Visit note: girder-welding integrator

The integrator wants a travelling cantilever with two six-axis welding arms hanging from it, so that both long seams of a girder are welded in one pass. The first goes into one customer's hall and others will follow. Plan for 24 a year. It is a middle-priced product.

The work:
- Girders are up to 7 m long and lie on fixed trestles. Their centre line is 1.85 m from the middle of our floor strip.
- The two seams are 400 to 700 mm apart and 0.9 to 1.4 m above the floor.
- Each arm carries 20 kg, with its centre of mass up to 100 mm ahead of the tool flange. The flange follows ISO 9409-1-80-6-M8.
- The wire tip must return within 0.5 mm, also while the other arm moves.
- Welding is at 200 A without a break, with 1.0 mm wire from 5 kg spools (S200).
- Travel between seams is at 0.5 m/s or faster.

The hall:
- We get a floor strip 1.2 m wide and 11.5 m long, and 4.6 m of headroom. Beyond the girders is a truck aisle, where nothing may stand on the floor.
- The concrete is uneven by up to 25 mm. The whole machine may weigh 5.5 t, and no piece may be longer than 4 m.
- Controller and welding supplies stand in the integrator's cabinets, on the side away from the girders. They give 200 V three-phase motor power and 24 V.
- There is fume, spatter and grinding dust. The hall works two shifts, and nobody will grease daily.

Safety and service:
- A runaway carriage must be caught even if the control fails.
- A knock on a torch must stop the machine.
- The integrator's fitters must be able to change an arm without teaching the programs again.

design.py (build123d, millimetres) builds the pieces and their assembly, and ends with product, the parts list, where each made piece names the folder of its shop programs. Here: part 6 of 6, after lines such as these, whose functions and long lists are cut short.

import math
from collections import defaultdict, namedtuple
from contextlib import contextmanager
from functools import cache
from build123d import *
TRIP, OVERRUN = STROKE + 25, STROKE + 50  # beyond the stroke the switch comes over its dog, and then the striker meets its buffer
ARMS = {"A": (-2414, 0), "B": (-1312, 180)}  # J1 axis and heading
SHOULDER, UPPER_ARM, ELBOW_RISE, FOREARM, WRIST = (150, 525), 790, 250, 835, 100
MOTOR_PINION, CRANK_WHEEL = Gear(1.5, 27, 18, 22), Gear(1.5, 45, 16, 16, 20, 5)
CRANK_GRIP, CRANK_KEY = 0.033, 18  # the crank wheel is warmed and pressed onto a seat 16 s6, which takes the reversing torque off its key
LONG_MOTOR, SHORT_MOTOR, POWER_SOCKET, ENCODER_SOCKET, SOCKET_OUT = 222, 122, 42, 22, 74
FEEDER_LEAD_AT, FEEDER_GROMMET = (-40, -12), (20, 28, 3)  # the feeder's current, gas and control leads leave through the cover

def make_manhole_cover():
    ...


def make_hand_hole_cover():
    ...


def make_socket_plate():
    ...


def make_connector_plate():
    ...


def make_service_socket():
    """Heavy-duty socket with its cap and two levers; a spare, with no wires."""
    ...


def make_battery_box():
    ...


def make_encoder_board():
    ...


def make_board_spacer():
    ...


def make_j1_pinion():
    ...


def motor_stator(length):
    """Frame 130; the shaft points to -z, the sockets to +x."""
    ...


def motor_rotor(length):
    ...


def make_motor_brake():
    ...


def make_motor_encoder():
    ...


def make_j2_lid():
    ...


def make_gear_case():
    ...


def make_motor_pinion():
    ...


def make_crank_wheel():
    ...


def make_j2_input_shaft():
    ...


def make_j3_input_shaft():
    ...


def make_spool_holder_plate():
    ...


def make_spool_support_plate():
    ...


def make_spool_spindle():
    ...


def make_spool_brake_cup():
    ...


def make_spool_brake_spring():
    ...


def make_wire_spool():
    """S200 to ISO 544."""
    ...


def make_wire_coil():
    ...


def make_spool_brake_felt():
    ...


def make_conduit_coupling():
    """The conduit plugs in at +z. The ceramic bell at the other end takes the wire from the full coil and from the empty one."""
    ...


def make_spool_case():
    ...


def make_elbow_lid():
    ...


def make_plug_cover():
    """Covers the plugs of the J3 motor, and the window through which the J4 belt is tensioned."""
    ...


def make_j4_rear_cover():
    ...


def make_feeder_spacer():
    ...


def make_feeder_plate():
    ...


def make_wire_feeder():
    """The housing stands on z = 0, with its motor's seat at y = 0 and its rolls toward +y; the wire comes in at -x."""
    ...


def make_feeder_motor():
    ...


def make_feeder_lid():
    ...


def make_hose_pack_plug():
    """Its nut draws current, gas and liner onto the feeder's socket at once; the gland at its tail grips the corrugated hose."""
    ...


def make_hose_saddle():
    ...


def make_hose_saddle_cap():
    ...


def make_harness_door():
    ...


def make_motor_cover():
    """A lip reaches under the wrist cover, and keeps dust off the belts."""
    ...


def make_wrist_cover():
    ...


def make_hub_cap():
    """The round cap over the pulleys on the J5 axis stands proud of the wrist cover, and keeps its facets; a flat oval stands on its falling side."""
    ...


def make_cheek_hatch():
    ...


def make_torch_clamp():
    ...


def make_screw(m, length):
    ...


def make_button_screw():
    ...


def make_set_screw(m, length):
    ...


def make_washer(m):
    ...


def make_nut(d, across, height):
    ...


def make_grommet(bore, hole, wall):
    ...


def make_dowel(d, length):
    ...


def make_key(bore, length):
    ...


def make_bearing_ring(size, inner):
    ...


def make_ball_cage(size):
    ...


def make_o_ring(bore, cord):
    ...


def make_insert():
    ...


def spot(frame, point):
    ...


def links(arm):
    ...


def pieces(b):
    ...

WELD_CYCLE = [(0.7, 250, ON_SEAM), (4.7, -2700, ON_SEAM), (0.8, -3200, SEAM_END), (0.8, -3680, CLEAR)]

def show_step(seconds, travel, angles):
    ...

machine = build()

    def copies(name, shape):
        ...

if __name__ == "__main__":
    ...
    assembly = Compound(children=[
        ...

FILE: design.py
        *copies("Torch clamp", make_torch_clamp()),  # Torch clamp
        *copies("J2 input shaft", make_j2_input_shaft()),  # J2 input shaft
        *copies("J2 lid", make_j2_lid()),  # J2 lid
        *copies("Bearing 6903 inner ring", make_bearing_ring("6903", inner=True)),  # Bearing 6903 inner ring
        *copies("Bearing 6903 outer ring", make_bearing_ring("6903", inner=False)),  # Bearing 6903 outer ring
        *copies("Bearing 6903 ball cage", make_ball_cage("6903")),  # Bearing 6903 ball cage
        *copies("Key 5x5x18", make_key(CRANK_WHEEL.bore, CRANK_KEY)),  # Key 5x5x18
        *copies("Crank wheel", make_crank_wheel()),  # Crank wheel
        *copies("Gear case", make_gear_case()),  # Gear case
        *copies("O-ring 104x3", make_o_ring(104, 3)),  # O-ring 104x3
        *copies("Large motor stator", motor_stator(LONG_MOTOR)),  # Large motor stator
        *copies("Large motor rotor", motor_rotor(LONG_MOTOR)),  # Large motor rotor
        *copies("Large motor brake", make_motor_brake()),  # Large motor brake
        *copies("Large motor encoder", make_motor_encoder()),  # Large motor encoder
        *copies("Motor pinion", make_motor_pinion()),  # Motor pinion
        *copies("J1 pinion", make_j1_pinion()),  # J1 pinion
        *copies("J3 input shaft", make_j3_input_shaft()),  # J3 input shaft
        *copies("Elbow lid", make_elbow_lid()),  # Elbow lid
        *copies("Short motor stator", motor_stator(SHORT_MOTOR)),  # Short motor stator
        *copies("Short motor rotor", motor_rotor(SHORT_MOTOR)),  # Short motor rotor
        *copies("Short motor brake", make_motor_brake()),  # Short motor brake
        *copies("Short motor encoder", make_motor_encoder()),  # Short motor encoder
        *copies("Motor cover", make_motor_cover()),  # Motor cover
        *copies("Wrist cover", make_wrist_cover()),  # Wrist cover
        *copies("Hub cap", make_hub_cap()),  # Hub cap
        *copies("Harness door", make_harness_door()),  # Harness door
        *copies("Cheek hatch", make_cheek_hatch()),  # Cheek hatch
        *copies("Button screw M4x8", make_button_screw()),  # Button screw M4x8
        *copies("J4 rear cover", make_j4_rear_cover()),  # J4 rear cover
        *copies("Plug cover", make_plug_cover()),  # Plug cover
        *copies("Spool holder plate", make_spool_holder_plate()),  # Spool holder plate
        *copies("Spool support plate", make_spool_support_plate()),  # Spool support plate
        *copies("Spool spindle", make_spool_spindle()),  # Spool spindle
        *copies("Conduit coupling", make_conduit_coupling()),  # Conduit coupling
        *copies("Thin nut M12", make_nut(12, 18, 6)),  # Thin nut M12
        *copies("Feeder lead grommet", make_grommet(*FEEDER_GROMMET)),  # Feeder lead grommet
        *copies("Feeder spacer", make_feeder_spacer()),  # Feeder spacer
        *copies("Feeder plate", make_feeder_plate()),  # Feeder plate
        *copies("Wire feeder", make_wire_feeder()),  # Wire feeder
        *copies("Feeder motor", make_feeder_motor()),  # Feeder motor
        *copies("Feeder lid", make_feeder_lid()),  # Feeder lid
        *copies("Hose pack plug", make_hose_pack_plug()),  # Hose pack plug
        *copies("Hose saddle", make_hose_saddle()),  # Hose saddle
        *copies("Hose saddle cap", make_hose_saddle_cap()),  # Hose saddle cap
        *copies("Wire spool", make_wire_spool()),  # Wire spool
        *copies("Wire coil", make_wire_coil()),  # Wire coil
        *copies("Spool brake felt", make_spool_brake_felt()),  # Spool brake felt
        *copies("Set screw M8x60", make_set_screw(8, 60)),  # Set screw M8x60
        *copies("Dowel 4x20", make_dowel(4, 20)),  # Dowel 4x20
        *copies("Spool brake cup", make_spool_brake_cup()),  # Spool brake cup
        *copies("Spool brake spring", make_spool_brake_spring()),  # Spool brake spring
        *copies("Washer M8", make_washer(8)),  # Washer M8
        *copies("Lock nut M8", make_nut(8, 13, 9.2)),  # Lock nut M8
        *copies("Spool case", make_spool_case()),  # Spool case
        *copies("Insert M4", make_insert()),  # Insert M4
        *copies("Socket plate", make_socket_plate()),  # Socket plate
        *copies("Connector plate", make_connector_plate()),  # Connector plate
        *copies("Service socket", make_service_socket()),  # Service socket
        *copies("Battery box", make_battery_box()),  # Battery box
        *copies("Board spacer", make_board_spacer()),  # Board spacer
        *copies("Encoder board", make_encoder_board()),  # Encoder board
        *copies("Manhole cover", make_manhole_cover()),  # Manhole cover
        *copies("Hand hole cover", make_hand_hole_cover()),  # Hand hole cover
        *copies("Screw M3x8", make_screw(3, 8)),  # Screw M3x8
        *copies("Screw M3x10", make_screw(3, 10)),  # Screw M3x10
        *copies("Screw M4x8", make_screw(4, 8)),  # Screw M4x8
        *copies("Screw M4x10", make_screw(4, 10)),  # Screw M4x10
        *copies("Screw M4x16", make_screw(4, 16)),  # Screw M4x16
        *copies("Screw M4x20", make_screw(4, 20)),  # Screw M4x20
        *copies("Screw M4x30", make_screw(4, 30)),  # Screw M4x30
        *copies("Screw M5x10", make_screw(5, 10)),  # Screw M5x10
        *copies("Screw M5x12", make_screw(5, 12)),  # Screw M5x12
        *copies("Screw M5x16", make_screw(5, 16)),  # Screw M5x16
        *copies("Screw M5x20", make_screw(5, 20)),  # Screw M5x20
        *copies("Screw M5x25", make_screw(5, 25)),  # Screw M5x25
        *copies("Screw M5x40", make_screw(5, 40)),  # Screw M5x40
        *copies("Screw M6x12", make_screw(6, 12)),  # Screw M6x12
        *copies("Screw M6x16", make_screw(6, 16)),  # Screw M6x16
        *copies("Screw M6x20", make_screw(6, 20)),  # Screw M6x20
        *copies("Screw M6x25", make_screw(6, 25)),  # Screw M6x25
        *copies("Screw M6x30", make_screw(6, 30)),  # Screw M6x30
        *copies("Screw M6x35", make_screw(6, 35)),  # Screw M6x35
        *copies("Screw M8x10", make_screw(8, 10)),  # Screw M8x10
        *copies("Screw M8x16", make_screw(8, 16)),  # Screw M8x16
        *copies("Screw M8x25", make_screw(8, 25)),  # Screw M8x25
        *copies("Screw M8x30", make_screw(8, 30)),  # Screw M8x30
        *copies("Screw M8x35", make_screw(8, 35)),  # Screw M8x35
        *copies("Screw M8x40", make_screw(8, 40)),  # Screw M8x40
        *copies("Screw M8x45", make_screw(8, 45)),  # Screw M8x45
        *copies("Screw M8x70", make_screw(8, 70)),  # Screw M8x70
        *copies("Screw M10x30", make_screw(10, 30)),  # Screw M10x30
        *copies("Screw M10x35", make_screw(10, 35)),  # Screw M10x35
        *copies("Screw M10x40", make_screw(10, 40)),  # Screw M10x40
        *copies("Screw M10x45", make_screw(10, 45)),  # Screw M10x45
        *copies("Screw M10x80", make_screw(10, 80)),  # Screw M10x80
        *copies("Screw M12x30", make_screw(12, 30)),  # Screw M12x30
        *copies("Screw M12x35", make_screw(12, 35)),  # Screw M12x35
        *copies("Screw M12x50", make_screw(12, 50)),  # Screw M12x50
        *copies("Screw M12x55", make_screw(12, 55)),  # Screw M12x55
        *copies("Screw M16x35", make_screw(16, 35)),  # Screw M16x35
        *copies("Screw M16x40", make_screw(16, 40)),  # Screw M16x40
        *copies("Screw M16x45", make_screw(16, 45)),  # Screw M16x45
    ])

    product = {
        "name": "Travelling cantilever with two inverted welding arms",
        "yearly": 24,
        "pieces": pieces(machine),
        "bodies": machine.bodies,
        "joins": machine.joins,
        "joints": machine.joints,
        "couples": machine.couples,
        "drives": machine.drives,
        # The dogs of the overtravel switch lie beyond the working stroke, and the buffers beyond them
        "stops": [{"joint": "travel", "at": -OVERRUN, "between": ["Stop block-1", "Buffer-1"]}, {"joint": "travel", "at": OVERRUN, "between": ["Stop block-2", "Buffer-2"]}],
        "tools": [{"on": f"Tool flange-{k}", "at": spot(links(arm).wrist, (WRIST, 0, 0)), "payload_kg": 20} for k, arm in enumerate(ARMS, 1)],
        "harnesses": machine.harnesses,
        "order": machine.order,
        "show": [show_step(*step) for step in WELD_CYCLE],
        "stands": False,
        "mounted": [f"Foot plate-{k + 1}" for k in range(len(machine.places["Foot plate"]))],
        "spec": {"grams": 4585000, "volts": 200, "mates": [[f"Tool flange-{k}", "PCD 80"] for k in (1, 2)],
                 "loads": [{"on": f"Tool flange-{k}", "newtons": 200, "way": [0, 0, -1]} for k in (1, 2)]},
    }
